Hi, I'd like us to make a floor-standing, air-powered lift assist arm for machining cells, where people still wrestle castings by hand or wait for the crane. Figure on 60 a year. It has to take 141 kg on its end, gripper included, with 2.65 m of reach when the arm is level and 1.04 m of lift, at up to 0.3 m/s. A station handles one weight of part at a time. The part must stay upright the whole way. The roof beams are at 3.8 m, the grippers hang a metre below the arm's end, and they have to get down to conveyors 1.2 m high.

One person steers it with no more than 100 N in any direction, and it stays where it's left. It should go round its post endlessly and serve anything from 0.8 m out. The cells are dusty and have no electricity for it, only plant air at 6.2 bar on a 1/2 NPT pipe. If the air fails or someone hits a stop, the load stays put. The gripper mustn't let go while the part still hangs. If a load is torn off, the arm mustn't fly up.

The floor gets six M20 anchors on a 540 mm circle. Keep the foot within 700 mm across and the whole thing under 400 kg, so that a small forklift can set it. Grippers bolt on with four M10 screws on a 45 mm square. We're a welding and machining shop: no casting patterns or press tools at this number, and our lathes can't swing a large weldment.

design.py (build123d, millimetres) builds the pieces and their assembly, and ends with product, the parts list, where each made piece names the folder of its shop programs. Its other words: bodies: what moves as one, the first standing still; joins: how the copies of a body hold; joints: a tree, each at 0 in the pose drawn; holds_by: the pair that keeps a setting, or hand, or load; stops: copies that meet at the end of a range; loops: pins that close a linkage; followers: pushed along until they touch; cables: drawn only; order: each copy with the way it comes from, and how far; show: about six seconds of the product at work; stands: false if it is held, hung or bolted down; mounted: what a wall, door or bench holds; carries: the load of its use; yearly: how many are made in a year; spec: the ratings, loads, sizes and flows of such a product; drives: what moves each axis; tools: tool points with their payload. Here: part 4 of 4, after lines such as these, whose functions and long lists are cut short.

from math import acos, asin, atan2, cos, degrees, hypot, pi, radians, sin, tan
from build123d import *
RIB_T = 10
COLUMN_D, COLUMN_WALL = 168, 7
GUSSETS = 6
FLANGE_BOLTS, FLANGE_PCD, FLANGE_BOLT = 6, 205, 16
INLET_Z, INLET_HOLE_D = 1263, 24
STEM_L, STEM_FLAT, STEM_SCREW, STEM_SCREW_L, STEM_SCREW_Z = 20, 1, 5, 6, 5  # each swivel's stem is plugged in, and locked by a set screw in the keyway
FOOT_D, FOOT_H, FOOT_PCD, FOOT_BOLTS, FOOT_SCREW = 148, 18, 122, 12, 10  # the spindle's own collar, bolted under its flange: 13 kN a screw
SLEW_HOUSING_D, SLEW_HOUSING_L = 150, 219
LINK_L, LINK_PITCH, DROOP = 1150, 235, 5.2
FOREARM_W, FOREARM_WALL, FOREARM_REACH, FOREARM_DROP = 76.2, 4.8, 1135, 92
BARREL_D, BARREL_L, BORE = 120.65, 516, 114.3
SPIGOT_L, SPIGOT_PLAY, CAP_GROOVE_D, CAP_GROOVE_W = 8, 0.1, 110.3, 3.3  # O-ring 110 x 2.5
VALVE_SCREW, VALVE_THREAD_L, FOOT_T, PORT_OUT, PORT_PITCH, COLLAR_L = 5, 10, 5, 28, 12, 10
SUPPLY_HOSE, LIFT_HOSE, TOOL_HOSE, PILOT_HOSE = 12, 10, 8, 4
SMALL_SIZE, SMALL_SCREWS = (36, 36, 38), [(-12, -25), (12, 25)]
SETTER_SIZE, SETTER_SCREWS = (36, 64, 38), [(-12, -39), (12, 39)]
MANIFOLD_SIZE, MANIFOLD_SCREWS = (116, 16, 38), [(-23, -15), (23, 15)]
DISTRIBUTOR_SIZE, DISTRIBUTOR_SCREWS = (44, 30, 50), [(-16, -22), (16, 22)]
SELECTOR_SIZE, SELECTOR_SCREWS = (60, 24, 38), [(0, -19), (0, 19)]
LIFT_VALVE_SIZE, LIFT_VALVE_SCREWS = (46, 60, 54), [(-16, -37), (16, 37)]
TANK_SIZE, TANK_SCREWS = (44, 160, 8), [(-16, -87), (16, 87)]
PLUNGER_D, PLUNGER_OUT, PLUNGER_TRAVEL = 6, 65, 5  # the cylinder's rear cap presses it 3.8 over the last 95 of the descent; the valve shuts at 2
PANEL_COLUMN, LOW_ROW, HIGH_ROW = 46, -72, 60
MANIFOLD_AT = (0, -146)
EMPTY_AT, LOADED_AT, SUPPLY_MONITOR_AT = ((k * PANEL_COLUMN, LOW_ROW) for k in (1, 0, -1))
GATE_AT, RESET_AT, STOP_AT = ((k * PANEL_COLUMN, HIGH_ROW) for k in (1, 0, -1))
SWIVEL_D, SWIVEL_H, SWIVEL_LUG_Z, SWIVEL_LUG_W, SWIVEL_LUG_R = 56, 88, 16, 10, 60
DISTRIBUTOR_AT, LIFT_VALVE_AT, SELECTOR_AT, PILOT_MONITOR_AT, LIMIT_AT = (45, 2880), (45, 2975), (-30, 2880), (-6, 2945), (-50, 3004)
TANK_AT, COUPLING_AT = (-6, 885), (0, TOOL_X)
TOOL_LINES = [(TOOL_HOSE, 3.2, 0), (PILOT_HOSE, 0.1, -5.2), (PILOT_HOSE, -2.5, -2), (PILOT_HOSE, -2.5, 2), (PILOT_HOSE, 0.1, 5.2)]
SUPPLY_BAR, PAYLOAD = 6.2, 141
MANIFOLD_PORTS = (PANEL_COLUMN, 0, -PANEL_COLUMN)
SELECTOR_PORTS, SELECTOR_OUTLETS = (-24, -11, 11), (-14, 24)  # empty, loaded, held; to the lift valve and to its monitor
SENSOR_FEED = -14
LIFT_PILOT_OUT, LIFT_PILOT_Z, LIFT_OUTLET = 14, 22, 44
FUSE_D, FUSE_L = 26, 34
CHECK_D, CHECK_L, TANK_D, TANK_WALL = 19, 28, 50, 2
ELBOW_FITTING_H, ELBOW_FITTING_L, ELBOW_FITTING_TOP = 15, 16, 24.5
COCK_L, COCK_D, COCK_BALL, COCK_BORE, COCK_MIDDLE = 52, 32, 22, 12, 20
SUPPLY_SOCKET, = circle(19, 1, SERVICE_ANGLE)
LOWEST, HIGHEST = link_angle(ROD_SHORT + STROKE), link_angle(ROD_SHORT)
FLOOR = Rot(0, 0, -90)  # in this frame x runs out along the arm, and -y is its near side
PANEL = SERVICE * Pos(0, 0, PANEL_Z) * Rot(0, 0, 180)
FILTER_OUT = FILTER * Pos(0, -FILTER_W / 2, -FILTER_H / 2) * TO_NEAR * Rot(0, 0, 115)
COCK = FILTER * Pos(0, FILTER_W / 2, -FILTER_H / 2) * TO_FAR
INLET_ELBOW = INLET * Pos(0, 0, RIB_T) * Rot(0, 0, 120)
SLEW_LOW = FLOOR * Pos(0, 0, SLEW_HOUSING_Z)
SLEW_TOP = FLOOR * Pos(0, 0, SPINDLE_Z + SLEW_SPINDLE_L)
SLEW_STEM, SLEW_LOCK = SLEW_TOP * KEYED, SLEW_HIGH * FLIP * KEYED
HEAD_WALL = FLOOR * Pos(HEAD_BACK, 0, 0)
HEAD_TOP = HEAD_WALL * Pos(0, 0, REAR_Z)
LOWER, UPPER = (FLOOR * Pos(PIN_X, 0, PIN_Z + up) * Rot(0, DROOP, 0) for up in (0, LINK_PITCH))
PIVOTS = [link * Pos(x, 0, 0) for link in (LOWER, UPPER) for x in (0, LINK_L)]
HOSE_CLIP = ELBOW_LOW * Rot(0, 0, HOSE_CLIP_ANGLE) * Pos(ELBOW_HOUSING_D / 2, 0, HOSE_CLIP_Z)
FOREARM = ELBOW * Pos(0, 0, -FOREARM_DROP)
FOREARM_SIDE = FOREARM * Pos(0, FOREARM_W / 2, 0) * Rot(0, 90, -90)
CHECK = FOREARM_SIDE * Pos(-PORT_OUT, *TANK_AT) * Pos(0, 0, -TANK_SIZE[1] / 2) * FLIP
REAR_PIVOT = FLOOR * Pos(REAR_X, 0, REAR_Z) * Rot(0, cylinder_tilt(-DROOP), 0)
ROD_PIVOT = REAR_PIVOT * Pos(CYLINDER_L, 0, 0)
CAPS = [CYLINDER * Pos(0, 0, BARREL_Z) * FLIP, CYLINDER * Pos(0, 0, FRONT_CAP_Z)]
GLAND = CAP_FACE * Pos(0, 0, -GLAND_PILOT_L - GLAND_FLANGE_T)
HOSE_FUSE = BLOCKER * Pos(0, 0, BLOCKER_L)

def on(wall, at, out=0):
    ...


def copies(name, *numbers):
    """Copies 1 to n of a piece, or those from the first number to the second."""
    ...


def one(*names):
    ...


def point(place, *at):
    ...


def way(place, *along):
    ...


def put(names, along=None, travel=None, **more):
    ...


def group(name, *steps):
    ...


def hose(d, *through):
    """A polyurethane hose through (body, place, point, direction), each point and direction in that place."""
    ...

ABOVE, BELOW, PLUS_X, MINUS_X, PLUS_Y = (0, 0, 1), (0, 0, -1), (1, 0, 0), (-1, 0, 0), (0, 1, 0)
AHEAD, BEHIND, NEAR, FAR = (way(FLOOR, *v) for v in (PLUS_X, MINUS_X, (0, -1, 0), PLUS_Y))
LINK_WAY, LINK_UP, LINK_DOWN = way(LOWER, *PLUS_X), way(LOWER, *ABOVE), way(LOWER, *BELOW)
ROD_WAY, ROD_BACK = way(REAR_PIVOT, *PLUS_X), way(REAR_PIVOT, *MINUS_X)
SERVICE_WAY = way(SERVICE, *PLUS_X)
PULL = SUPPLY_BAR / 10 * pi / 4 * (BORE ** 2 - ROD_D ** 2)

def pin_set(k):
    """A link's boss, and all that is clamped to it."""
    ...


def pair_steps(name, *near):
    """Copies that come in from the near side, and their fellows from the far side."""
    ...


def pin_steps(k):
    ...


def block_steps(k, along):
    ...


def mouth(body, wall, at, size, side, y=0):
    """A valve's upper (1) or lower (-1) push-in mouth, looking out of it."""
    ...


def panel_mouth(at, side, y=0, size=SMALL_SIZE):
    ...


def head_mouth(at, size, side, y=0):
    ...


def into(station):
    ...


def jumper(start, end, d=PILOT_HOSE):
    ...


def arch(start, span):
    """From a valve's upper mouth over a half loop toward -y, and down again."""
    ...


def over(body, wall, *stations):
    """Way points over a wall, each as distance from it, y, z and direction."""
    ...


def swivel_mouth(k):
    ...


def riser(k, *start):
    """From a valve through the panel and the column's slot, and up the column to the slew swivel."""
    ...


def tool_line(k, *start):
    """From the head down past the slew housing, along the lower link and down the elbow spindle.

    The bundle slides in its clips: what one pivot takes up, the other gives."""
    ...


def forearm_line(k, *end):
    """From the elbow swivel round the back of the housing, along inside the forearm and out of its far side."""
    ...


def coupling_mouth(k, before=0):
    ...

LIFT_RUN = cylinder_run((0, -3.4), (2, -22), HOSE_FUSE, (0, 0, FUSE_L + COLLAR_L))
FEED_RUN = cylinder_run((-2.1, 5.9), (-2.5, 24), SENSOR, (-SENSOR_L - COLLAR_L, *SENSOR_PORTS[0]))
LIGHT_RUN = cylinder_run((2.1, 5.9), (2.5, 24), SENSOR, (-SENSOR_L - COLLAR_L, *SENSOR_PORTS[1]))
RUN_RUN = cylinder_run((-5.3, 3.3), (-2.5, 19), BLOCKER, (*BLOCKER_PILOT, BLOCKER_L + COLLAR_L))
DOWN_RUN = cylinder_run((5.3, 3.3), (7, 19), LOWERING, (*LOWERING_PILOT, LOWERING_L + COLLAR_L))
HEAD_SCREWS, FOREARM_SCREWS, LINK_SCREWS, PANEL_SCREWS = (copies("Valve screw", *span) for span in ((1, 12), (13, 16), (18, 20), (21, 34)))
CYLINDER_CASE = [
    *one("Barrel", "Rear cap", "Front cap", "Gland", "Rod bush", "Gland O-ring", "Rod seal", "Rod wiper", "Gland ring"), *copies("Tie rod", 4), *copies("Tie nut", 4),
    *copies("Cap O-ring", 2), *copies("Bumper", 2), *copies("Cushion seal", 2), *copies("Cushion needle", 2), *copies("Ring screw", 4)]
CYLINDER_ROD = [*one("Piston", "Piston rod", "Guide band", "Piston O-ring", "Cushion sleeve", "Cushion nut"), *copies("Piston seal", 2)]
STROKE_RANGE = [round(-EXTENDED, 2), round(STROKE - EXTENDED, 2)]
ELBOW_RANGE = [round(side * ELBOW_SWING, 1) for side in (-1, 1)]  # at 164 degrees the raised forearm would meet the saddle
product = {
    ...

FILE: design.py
    # The two clevis pins are free to turn between their circlips; each is counted with its fork
    "bodies": {
        "pedestal": one("Base plate", "Column"),
        "shut-off": one("Shut-off handle"),
        "head": [
            *one("Slew housing", "Drag boss", "Slew drag pad", "Drag spring", "Drag screw", "Head plate", "Bottom web", "Top web", "Torque arm", "Head grommet", "Slew swivel body",
                 "Slew main cup", "Slew bearing cup", "Distributor", "Load selector", "Lift valve", "Limit valve", "Cylinder bracket"), "Threshold valve-3",
            *copies("Head rib", 2), *copies("Slew seal", 2), *copies("Drum seal", 2), *HEAD_SCREWS, *copies("Head plate grommet", 2),
            *copies("Pivot block", 2), *copies("Pivot bearing", 4), *copies("Block screw", 12), *copies("Block screw", 25, 28), *copies("Dowel", 4), *copies("Dowel", 9, 10),
            *copies("Bracket bush", 2)],
        "plunger": one("Limit plunger"),
        "lower link": [
            *one("Lower tube", "Near cheek", "Far cheek"), *pin_set(1), *pin_set(2), *copies("Saddle plate", 2), *copies("Hose clip", 2, 4), *LINK_SCREWS,
            *copies("Lever spacer", 3), *copies("Spacer screw", 6), "Clevis pin-2", *copies("Circlip", 3, 4)],
        "upper link": ["Upper tube-1", *copies("Link sleeve", 2), *pin_set(3), *pin_set(4)],
        "elbow bracket": [
            *one("Elbow plate", "Elbow disc", "Elbow shelf", "Elbow spindle", "Elbow sleeve", "Elbow tab washer", "Elbow lock nut", "Elbow swivel stem", "Bracket grommet",
                 "Elbow main cone", "Elbow bearing cone", "Elbow drag pad", "Stop peg", "Stop buffer", "Stop nut"), "Circlip-5", "Drag spring-2", "Drag screw-2", "Stem screw-2",
            *copies("Elbow gusset", 2), *copies("Collar screw", 4), *copies("Pivot block", 3, 4), *copies("Pivot bearing", 5, 8),
            *copies("Block screw", 13, 24), *copies("Dowel", 5, 8)],
        "forearm": [
            *one("Elbow housing", "Stop lug", "Forearm tube", "Tip plate", "Elbow main cup", "Elbow main seal", "Elbow bearing cup", "Elbow seal", "Drive pin", "Elbow swivel body",
                 "Hose clip", "Check valve", "Air reservoir", "Tool coupling"), *copies("Forearm grommet", 2), *FOREARM_SCREWS, "Valve screw-17"],
        "cylinder": [*CYLINDER_CASE, *one("Vent fuse", "Breather", "Set-down sensor", "Load gauge", "Lowering valve", "Blocking valve", "Hose fuse", "Clevis pin"), *copies("Circlip", 2)],
        "rod": [*CYLINDER_ROD, *one("Jam nut", "Rod eye"), *copies("Rod eye bush", 2)],
    },
    # Every screw and air fitting is set with thread locker or sealant, which is not listed as a join
    "joins": [
        # MIG welds: 5 mm fillets; on the bosses 4 mm over the filled bevel; 7 mm at the column's ends, whose flange bears 65 MPa at the rated load
        *[[a, b, "weld"] for a, b in (
            one("Column", "Base plate"), one("Column flange", "Column"), one("Inlet pad", "Column"), *[(pad, "Column-1") for pad in copies("Service pad", 2)],
            *[(gusset, other) for gusset in copies("Base gusset", GUSSETS) for other in one("Base plate", "Column")],
            one("Drag boss", "Slew housing"),
            *[(web, other) for web in one("Bottom web", "Top web") for other in one("Slew housing", "Head plate")],
            *[(rib, other) for rib in copies("Head rib", 2) for other in one("Slew housing", "Head plate", "Bottom web", "Top web")],
            *[(piece, "Lower tube-1") for piece in (*copies("Link boss", 2), *copies("Saddle plate", 2))],
            one("Near cheek", "Saddle plate"), one("Far cheek", "Saddle plate"),
            *[(piece, "Upper tube-1") for piece in (*copies("Link boss", 3, 4), *copies("Link sleeve", 2))],
            one("Elbow shelf", "Elbow disc"), one("Elbow shelf", "Elbow plate"),
            *[(gusset, other) for gusset in copies("Elbow gusset", 2) for other in one("Elbow plate", "Elbow disc")],
            one("Forearm tube", "Elbow housing"), one("Stop lug", "Elbow housing"), one("Tip plate", "Forearm tube"))],
        *[[a, b, "press"] for a, b in (
            *[(piece, "Slew housing-1") for piece in (*one("Slew main cup", "Slew bearing cup"), *copies("Slew seal", 2), *copies("Drum seal", 2))],
            *[(piece, "Elbow housing-1") for piece in one("Elbow main cup", "Elbow bearing cup", "Elbow main seal", "Elbow seal", "Drive pin")],
            one("Slew main cone", "Slew spindle"), one("Elbow main cone", "Elbow spindle"),
            *[(f"Pivot bearing-{k}", f"Pivot block-{(k + 1) // 2}") for k in range(1, 9)],
            *[(bush, "Cylinder bracket-1") for bush in copies("Bracket bush", 2)], *[(bush, "Rod eye-1") for bush in copies("Rod eye bush", 2)],
            *[(pin, "Head plate-1") for pin in (*copies("Dowel", 4), *copies("Dowel", 9, 10))], *[(pin, "Elbow plate-1") for pin in copies("Dowel", 5, 8)])],
        *[[f"Circlip-{k}", f"Clevis pin-{(k + 1) // 2}", "snap"] for k in range(1, 5)], ["Circlip-5", "Stop peg-1", "snap"],
    ],
    # Each drag pad presses with 1.6 kN on dry steel, at a friction of 0.3: 19 N m at the slew and 27 N m at the elbow, 7 and 23 N at the tip.
    # With the rated load swung out, the twisted links and the leaning column turn the forearm with 15 N m at most.
    # The slew holds 0.2 degrees out of plumb; on site the base is set to 0.1 on its anchors' nuts, and grouted.
    # The link pivots bear 11 kN a bearing with the loaded forearm square, and cost the hand 15 N.
    "joints": [
        {"name": "slew", "type": "hinge", "on": "pedestal", "moves": "head", "at": point(SLEW_LOW, 0, 0, SLEW_HOUSING_L / 2), "axis": ABOVE,
         "holds_by": one("Slew drag pad", "Slew spindle")},
        {"name": "lift", "type": "hinge", "on": "head", "moves": "lower link", "at": point(PIVOTS[0]), "axis": NEAR},  # its range is set by the stroke: 24 degrees below level to 30 above
        {"name": "upper pivot", "type": "hinge", "on": "head", "moves": "upper link", "at": point(PIVOTS[2]), "axis": NEAR},
        {"name": "outer pivot", "type": "hinge", "on": "lower link", "moves": "elbow bracket", "at": point(PIVOTS[1]), "axis": NEAR},
        {"name": "elbow", "type": "hinge", "on": "elbow bracket", "moves": "forearm", "at": point(FOREARM), "axis": ABOVE, "range": ELBOW_RANGE,
         "holds_by": one("Elbow drag pad", "Elbow housing")},
        {"name": "cylinder pivot", "type": "hinge", "on": "head", "moves": "cylinder", "at": point(REAR_PIVOT), "axis": NEAR},
        {"name": "stroke", "type": "slide", "on": "cylinder", "moves": "rod", "at": point(GLAND), "axis": ROD_WAY, "range": STROKE_RANGE},
        {"name": "air valve", "type": "hinge", "on": "pedestal", "moves": "shut-off", "at": point(COCK, 0, 0, COCK_MIDDLE), "axis": SERVICE_WAY, "range": [0, 90],
         "holds_by": one("Shut-off handle", "Shut-off body")},
        {"name": "bottom limit", "type": "slide", "on": "head", "moves": "plunger", "at": point(on(HEAD_WALL, LIMIT_AT)), "axis": AHEAD, "range": [-PLUNGER_TRAVEL, 0]},
    ],
    "followers": [{"joint": "bottom limit", "between": one("Limit plunger", "Rear cap"), "toward": 1}],
    "loops": [
        {"between": ["upper link", "elbow bracket"], "at": point(PIVOTS[3]), "axis": NEAR},
        {"between": ["rod", "lower link"], "at": point(ROD_PIVOT), "axis": NEAR},
    ],
    "stops": [
        *[{"joint": "stroke", "at": at, "between": ["Piston-1", bumper]} for at, bumper in zip(STROKE_RANGE, copies("Bumper", 2))],
        *[{"joint": "elbow", "at": at, "between": one("Stop lug", "Stop buffer")} for at in ELBOW_RANGE],
        *[{"joint": "air valve", "at": at, "between": one("Shut-off handle", "Shut-off body")} for at in (0, 90)],
    ],
    # Slew and elbow are pushed round by hand. The cylinder pulls 6.1 kN at 6.2 bar, on a lever of 0.45 to 0.50 m; the rated load takes 4.6 to 4.9 kN.
    # Its brake is the blocking valve, which shuts the air in whenever the run line is vented
    "drives": [{"joint": "stroke", "by": one("Barrel", "Piston"), "rated": round(PULL), "peak": round(PULL), "speed": 130, "brake": True}],
    "tools": [{"on": "Tip plate-1", "at": point(FOREARM, FOREARM_REACH, 0, 0), "payload_kg": PAYLOAD}],
    # The one supply is plant air, 6.2 bar, about 500 Nl/min while lifting; there are no electrics. Lines are 4 mm unless a size is given.
    # Every signal permits by pressure, so a lost hose blocks the cylinder or withholds the release. No hose lies on the cylinder's side of the blocking valve.
    # Supply: lockable shut-off valve, filter regulator, 12 mm up the column, slew swivel, distributor; a branch feeds the panel's manifold.
    # Tool air: 8 mm from the distributor, check valve, reservoir, coupling: gripper and handle keep their air when the supply or a hose fails.
    # The tool's handle returns three signals: stop (live while its mushroom is out), held (live while a part is present and clamped), down (a button, hold to run).
    # Lift: distributor, 10 mm to the lift valve (its exhaust is throttled to 0.3 m/s at the tip), 10 mm to hose fuse, blocking valve, lowering valve, sensor and rod end.
    # Light: the set-down sensor, screwed into the rod-end port and fed from the distributor, gives air only while the cylinder is under 2.2 bar (0.5 over the empty setting).
    # Float: the panel's two setting regulators (tool empty, 1.7 bar; tool loaded, 5.0 bar), load selector, lift valve's pilot.
    #   The selector keeps no state: it passes the loaded setting only while held is live, so an empty tool never gets it, at a restart or otherwise.
    #   The empty setting reaches it through a gate (threshold valve 2) that is open only on light, so a hanging load never gets that one.
    # Run: the tool's stop line, supply monitor (threshold valve 1, open over 5.5 bar), the panel's stop, reset button, pilot monitor (threshold valve 3, open over 1.2 bar),
    #   blocking valve's pilot. Either stop, a sagging supply or an uncoupled tool blocks the cylinder at its pressure, until the reset button is pressed.
    #   If held fails with the cylinder at load, neither setting is live, and the pilot monitor cuts the lift air; a burst lift hose trips the hose fuse.
    # Down: the lowering valve shuts the feed and bleeds the cylinder, 0.1 m/s at the tip. Its pressure falls only once the load's weight is taken off the arm.
    #   This works on the reservoir's air after a stop or a failed supply; for lock-out the hand override empties the cylinder, as its gauge shows.
    # Permit: light passes the limit valve to the gripper's release, but not within 50 mm of the lowest position, where the bumper might be carrying the load.
    # Vent: the cap end breathes through the vent fuse, which shuts over 0.6 m/s upward. If the rated load is torn away, both ends are shut and the arm springs up
    #   on the trapped air, by 0.16 m from the bottom and by 0.45 m at most, in mid-travel.
    "cables": [
        jumper(("pedestal", FILTER_OUT, (ELBOW_FITTING_L + COLLAR_L, 0, ELBOW_FITTING_H), PLUS_X),
               ("pedestal", INLET_ELBOW, (ELBOW_FITTING_L + COLLAR_L, 0, ELBOW_FITTING_H), PLUS_X), SUPPLY_HOSE),
        hose(SUPPLY_HOSE, ("pedestal", INLET_ELBOW, (0, 0, -RIB_T - COLLAR_L), BELOW), ("pedestal", FLOOR, (0, 0, INLET_Z + COLUMN_D / 2 - COLLAR_L), ABOVE),
             ("pedestal", SLEW_STEM, (*SUPPLY_SOCKET, -STEM_L - COLLAR_L), ABOVE)),
        hose(SUPPLY_HOSE, ("head", SLEW_TOP, (0, 0, SWIVEL_H + COLLAR_L), ABOVE), ("head", on(HEAD_WALL, DISTRIBUTOR_AT), (-DISTRIBUTOR_SIZE[2] - COLLAR_L, 0, 0), PLUS_X)),
        hose(PILOT_HOSE, ("pedestal", FILTER_OUT, (0, 0, ELBOW_FITTING_TOP + COLLAR_L), ABOVE), ("pedestal", FILTER_OUT, (18, 0, ELBOW_FITTING_TOP + COLLAR_L + 18), PLUS_X),
             into(panel_mouth(MANIFOLD_AT, -1, PANEL_COLUMN, MANIFOLD_SIZE))),
        *[jumper(panel_mouth(MANIFOLD_AT, 1, y, MANIFOLD_SIZE), end) for y, end in zip(MANIFOLD_PORTS, (
            *[panel_mouth(at, -1, size=SETTER_SIZE) for at in (EMPTY_AT, LOADED_AT)], panel_mouth(SUPPLY_MONITOR_AT, -1)))],
        # Lift
        jumper(head_mouth(DISTRIBUTOR_AT, DISTRIBUTOR_SIZE, 1), head_mouth(LIFT_VALVE_AT, LIFT_VALVE_SIZE, -1), LIFT_HOSE),
        hose(LIFT_HOSE, mouth("head", HEAD_WALL * Pos(PORT_OUT - LIFT_OUTLET, 0, 0), LIFT_VALVE_AT, LIFT_VALVE_SIZE, 1), *LIFT_RUN),
        # Light
        hose(PILOT_HOSE, head_mouth(DISTRIBUTOR_AT, DISTRIBUTOR_SIZE, 1, SENSOR_FEED),
             *over("head", HEAD_TOP, (36, 17, -115, ABOVE), (36, 17, -20, ABOVE), (22, 42, 6, PLUS_Y)), *FEED_RUN),
        hose(PILOT_HOSE, head_mouth(LIMIT_AT, SMALL_SIZE, 1, PORT_PITCH), *over("head", HEAD_TOP, (PORT_OUT, 0, 12, PLUS_Y), (PORT_OUT, 40, 12, PLUS_Y)), *LIGHT_RUN),
        hose(PILOT_HOSE, swivel_mouth(4), *over("head", HEAD_TOP, (52, 10, -245, ABOVE), (46, -30, -160, ABOVE)), into(head_mouth(LIMIT_AT, SMALL_SIZE, -1, PORT_PITCH))),
        riser(-2, panel_mouth(GATE_AT, -1)),
        # Float
        jumper(panel_mouth(EMPTY_AT, 1, size=SETTER_SIZE), panel_mouth(GATE_AT, -1, PORT_PITCH)),
        riser(-1, *arch(panel_mouth(GATE_AT, 1), 24), *over("pedestal", PANEL, (PORT_OUT, PANEL_COLUMN / 2, 36, BELOW))), riser(2, panel_mouth(LOADED_AT, 1, size=SETTER_SIZE)),
        *[jumper(swivel_mouth(k), head_mouth(SELECTOR_AT, SELECTOR_SIZE, -1, SELECTOR_PORTS[k])) for k in (0, 1)],
        hose(PILOT_HOSE, head_mouth(SELECTOR_AT, SELECTOR_SIZE, 1, SELECTOR_OUTLETS[0]), *over("head", HEAD_TOP, (LIFT_PILOT_OUT, -28, -90, ABOVE)),
             ("head", on(HEAD_WALL, LIFT_VALVE_AT, LIFT_PILOT_OUT), (0, -LIFT_VALVE_SIZE[0] / 2 - COLLAR_L, LIFT_PILOT_Z), PLUS_Y)),
        jumper(head_mouth(SELECTOR_AT, SELECTOR_SIZE, 1, SELECTOR_OUTLETS[1]), head_mouth(PILOT_MONITOR_AT, SMALL_SIZE, -1)),
        # Run
        tool_line(1, swivel_mouth(2)),
        riser(1, panel_mouth(SUPPLY_MONITOR_AT, -1, PORT_PITCH),
              *over("pedestal", PANEL, (42, -33, -114, MINUS_X), (56, -32, -100, ABOVE), (54, -26, -40, ABOVE), (30, -10, 0, (0.8, 0.4, 0.3)))),
        jumper(panel_mouth(SUPPLY_MONITOR_AT, 1), panel_mouth(STOP_AT, -1)), hose(PILOT_HOSE, *arch(panel_mouth(RESET_AT, 1), PANEL_COLUMN)), riser(0, panel_mouth(RESET_AT, -1)),
        jumper(swivel_mouth(3), head_mouth(PILOT_MONITOR_AT, SMALL_SIZE, -1, PORT_PITCH)),
        hose(PILOT_HOSE, head_mouth(PILOT_MONITOR_AT, SMALL_SIZE, 1), *over("head", HEAD_TOP, (22, 30, -2, (0, 1, 0.4))), *RUN_RUN),
        # Held, permit and down
        tool_line(2, head_mouth(SELECTOR_AT, SELECTOR_SIZE, -1, SELECTOR_PORTS[2])),
        tool_line(3, head_mouth(LIMIT_AT, SMALL_SIZE, -1), *over("head", HEAD_TOP, (PORT_OUT, -65, -160, BELOW), (PORT_OUT - 8, -62, -220, BELOW))),
        tool_line(4, *map(into, DOWN_RUN[::-1]), *over("head", HEAD_TOP, (20, 71, -25, BELOW), (16, 71, -210, BELOW), (14, 20, -275, (0, -0.6, -0.8)))),
        # Tool
        tool_line(0, head_mouth(DISTRIBUTOR_AT, DISTRIBUTOR_SIZE, -1)),
        forearm_line(0, ("forearm", CHECK, (0, 0, CHECK_L + COLLAR_L), BELOW)),
        hose(TOOL_HOSE, mouth("forearm", FOREARM_SIDE, TANK_AT, TANK_SIZE, 1), coupling_mouth(0)),
        *[forearm_line(k, coupling_mouth(k, 250), coupling_mouth(k)) for k in range(1, len(TOOL_LINES))],
    ],
    # Each weldment is built here at its place; the shop welds, machines and paints them all before any bearing goes in
    # On each spindle the seal goes on first, then the warmed main cone; a split spacer presses the seal in as the housing comes over it.
    # The hoses are plugged into each swivel's stem on the bench, and drawn in ahead of it; draw wires bring them out at the column's slot and inlet.
    "order": [
        put("Base plate-1"), put("Column-1", ABOVE, 50), put(copies("Base gusset", GUSSETS), ABOVE, 30), put("Column flange-1", ABOVE, 30),
        put("Inlet pad-1", FAR, 30), put(copies("Service pad", 2), SERVICE_WAY, 30),
        group("slew spindle",
              put("Spindle flange-1"), put("Slew spindle-1", BELOW, 310), put(copies("Foot screw", FOOT_BOLTS), BELOW, 40),
              put("Slew seal-1", ABOVE, 260), put("Slew main cone-1", ABOVE, 240)),
        put("@slew spindle", ABOVE, 60), put(copies("Flange screw", FLANGE_BOLTS), ABOVE, 40),
        group("head",
              put("Slew housing-1"), put("Drag boss-1", BEHIND, 40), put(one("Bottom web", "Top web"), AHEAD, 60), put("Head plate-1", AHEAD, 30),
              put("Head rib-1", NEAR, 30), put("Head rib-2", FAR, 30),
              put("Drum seal-1", BELOW, 70), put("Slew main cup-1", BELOW, 60), put("Drum seal-2", ABOVE, 70), put("Slew bearing cup-1", ABOVE, 60)),
        put("@head", ABOVE, 260), put("Slew bearing cone-1", ABOVE, 80), put("Slew seal-2", ABOVE, 50), put("Slew sleeve-1", ABOVE, 50),
        put("Slew tab washer-1", ABOVE, 30), put("Slew lock nut-1", ABOVE, 30),
        put("Slew drag pad-1", BEHIND, 110), put("Drag spring-1", BEHIND, 40), put("Drag screw-1", BEHIND, 20),
        put("Torque arm-1", ABOVE, 30), put(one("Slew swivel stem", "Slew swivel body"), ABOVE, 40), put("Stem screw-1", BEHIND, 22),
        put("Head grommet-1", ABOVE, 15), put(copies("Head plate grommet", 2), AHEAD, 30),
        put([*one("Distributor", "Load selector", "Lift valve"), "Threshold valve-3"], BEHIND, 150), put(one("Limit valve", "Limit plunger"), BEHIND, 150), put(HEAD_SCREWS, BEHIND, 20),
        put([*copies("Dowel", 4), *copies("Dowel", 9, 10)], AHEAD, 20),
        group("cylinder bracket", put("Cylinder bracket-1"), *pair_steps("Bracket bush", 1)),
        *block_steps(1, AHEAD), *block_steps(2, AHEAD), put("@cylinder bracket", AHEAD, 30), put([*copies("Block screw", 12), *copies("Block screw", 25, 28)], AHEAD, 30),
        group("lower link",
              put("Lower tube-1"), put(copies("Link boss", 2), NEAR, 80), put("Saddle plate-1", LINK_UP, 30), put("Saddle plate-2", LINK_DOWN, 30),
              put(one("Near cheek", "Far cheek"), LINK_UP, 30), put(copies("Hose clip", 2, 4), LINK_UP, 15), put(LINK_SCREWS, LINK_UP, 20), *pair_steps("Thrust washer", 1, 3),
              put(copies("Lever spacer", 2, 3), LINK_WAY, 200), *pair_steps("Spacer screw", 3, 5)),
        put("@lower link", LINK_WAY, 100), *pin_steps(1),
        group("upper link", put("Upper tube-1"), *pair_steps("Link sleeve", 1), put(copies("Link boss", 3, 4), NEAR, 80), *pair_steps("Thrust washer", 5, 7)),
        put("@upper link", path=[way(LOWER, 90, 0, 0), way(LOWER, 0, 0, 260)]), *pin_steps(3),
        put("Lever spacer-1", LINK_WAY, 60), *pair_steps("Spacer screw", 1),
        group("elbow bracket",
              put("Elbow disc-1"), put("Elbow shelf-1", BEHIND, 60), put("Elbow plate-1", BEHIND, 30), put(copies("Elbow gusset", 2), AHEAD, 260),
              put("Elbow spindle-1", ABOVE, 230), put(copies("Collar screw", 4), ABOVE, 40), put("Elbow main seal-1", BELOW, 210), put("Elbow main cone-1", BELOW, 190),
              put("Bracket grommet-1", BEHIND, 25), put(copies("Dowel", 5, 8), BEHIND, 20), *block_steps(3, BEHIND), *block_steps(4, BEHIND), put(copies("Block screw", 13, 24), BEHIND, 30)),
        put("@elbow bracket", AHEAD, 100), *pin_steps(2), *pin_steps(4),
        group("elbow stop", put("Stop peg-1"), put("Stop buffer-1", BELOW, 40), put("Circlip-5", BELOW, 10)), put("@elbow stop", BELOW, 45), put("Stop nut-1", ABOVE, 25),
        group("reservoir", put("Air reservoir-1"), put("Check valve-1", BEHIND, 20)),
        group("forearm",
              put("Elbow housing-1"), put("Forearm tube-1", AHEAD, 40), put("Stop lug-1", AHEAD, 20), put("Tip plate-1", AHEAD, 30),
              put("Elbow main cup-1", ABOVE, 50), put(one("Elbow bearing cup", "Drive pin"), BELOW, 50), put(copies("Forearm grommet", 2), FAR, 15),
              put("@reservoir", FAR, 20), put("Tool coupling-1", FAR, 20), put(FOREARM_SCREWS, FAR, 20),
              put("Hose clip-1", way(HOSE_CLIP, *PLUS_X), 10), put("Valve screw-17", way(HOSE_CLIP, *PLUS_X), 20)),
        put("@forearm", BELOW, 210), put("Elbow bearing cone-1", BELOW, 70), put("Elbow seal-1", BELOW, 50), put("Elbow sleeve-1", BELOW, 50),

        put("Elbow tab washer-1", BELOW, 40), put("Elbow lock nut-1", BELOW, 40), put(one("Elbow swivel stem", "Elbow swivel body"), BELOW, 100), put("Stem screw-2", AHEAD, 20),
        put("Elbow drag pad-1", ABOVE, 45), put("Drag spring-2", ABOVE, 30), put("Drag screw-2", ABOVE, 20),
        group("rod eye", put("Rod eye-1"), *pair_steps("Rod eye bush", 1)),
        group("port valves",
              put("Set-down sensor-1"), put("Lowering valve-1", ROD_BACK, 20), put("Blocking valve-1", ROD_BACK, 20), put("Hose fuse-1", ROD_BACK, 20), put("Load gauge-1", FAR, 20)),
        group("cylinder",
              put([*CYLINDER_CASE, *CYLINDER_ROD]), put("Vent fuse-1", FAR, 20), put("Breather-1", FAR, 20), put("@port valves", FAR, 20),
              put("Jam nut-1", ROD_WAY, 45), put("@rod eye", ROD_WAY, 35)),
        put("@cylinder", way(REAR_PIVOT, 0.1, 0, 1), 200), put(copies("Clevis pin", 2), NEAR, 90), *pair_steps("Circlip", 1, 3),
        put("Inlet elbow-1", FAR, 30), put("Column grommet-1", SERVICE_WAY, 20),
        group("control panel",
              put("Control panel-1"),
              put([*one("Panel grommet", "Panel manifold", "Stop button", "Reset button"), *copies("Setting regulator", 2), *copies("Threshold valve", 2)], SERVICE_WAY, 20),
              put(PANEL_SCREWS, SERVICE_WAY, 20)),
        put("@control panel", SERVICE_WAY, 30), put(copies("Panel screw", 2), SERVICE_WAY, 20), put("Filter hanger-1", SERVICE_WAY, 30), put(copies("Hanger screw", 2), SERVICE_WAY, 20),
        group("service unit", put("Filter regulator-1"), put(one("Shut-off body", "Shut-off handle"), way(COCK, *ABOVE), 20), put("Outlet elbow-1", way(FILTER_OUT, *ABOVE), 20)),
        put("@service unit", BELOW, 70), put("Panel nut-1", ABOVE, 52),
    ],
    "show": [
        {"move": {"stroke": 140, "elbow": -35}, "seconds": 1.2},
        {"move": {"stroke": -275, "elbow": 0}, "seconds": 1.6},
        {"move": {"slew": -110, "elbow": 70}, "seconds": 1.6},
        {"move": {"stroke": 100}, "seconds": 1.2},
        {"move": {"slew": 0, "stroke": 0, "elbow": 0}, "seconds": 1.6},
    ],
    "carries": [{"on": ["Tip plate-1"], "newtons": round(PAYLOAD * 9.81)}],
    "stands": False,
    "mounted": ["Base plate-1"],  # by six M20 anchors, 6 kN each at the rated load, which belong to the site
    "spec": {
        "grams": 300000,
        "mates": [["Shut-off body-1", "1/2 NPT"], ["Base plate-1", "PCD 540"], ["Tip plate-1", "holes 45"]],
        "work": [{"drive": "stroke", "by": "fluid", "out": "lift", "travel": round(HIGHEST - LOWEST), "newtons": round(PAYLOAD * 9.81 * LINK_L), "rated": round(PULL)}],
        "loads": [{"in": "Barrel-1", "bar": SUPPLY_BAR}],
        "flows": [
            {"of": "air", "bar": SUPPLY_BAR, "in": point(COCK, 0, 0, COCK_L - 2), "out": point(FILTER_OUT, ELBOW_FITTING_L + 2, 0, ELBOW_FITTING_H),
             "open": {"air valve": 0}, "shut": {"air valve": 90}, "bore": 8},
            {"of": "air", "bar": SUPPLY_BAR, "in": point(HOSE_FUSE, 0, 0, FUSE_L + 2), "out": point(CAPS[1], 0, BORE / 3, -2 * SPIGOT_L), "bore": 4},
        ],
    },
}
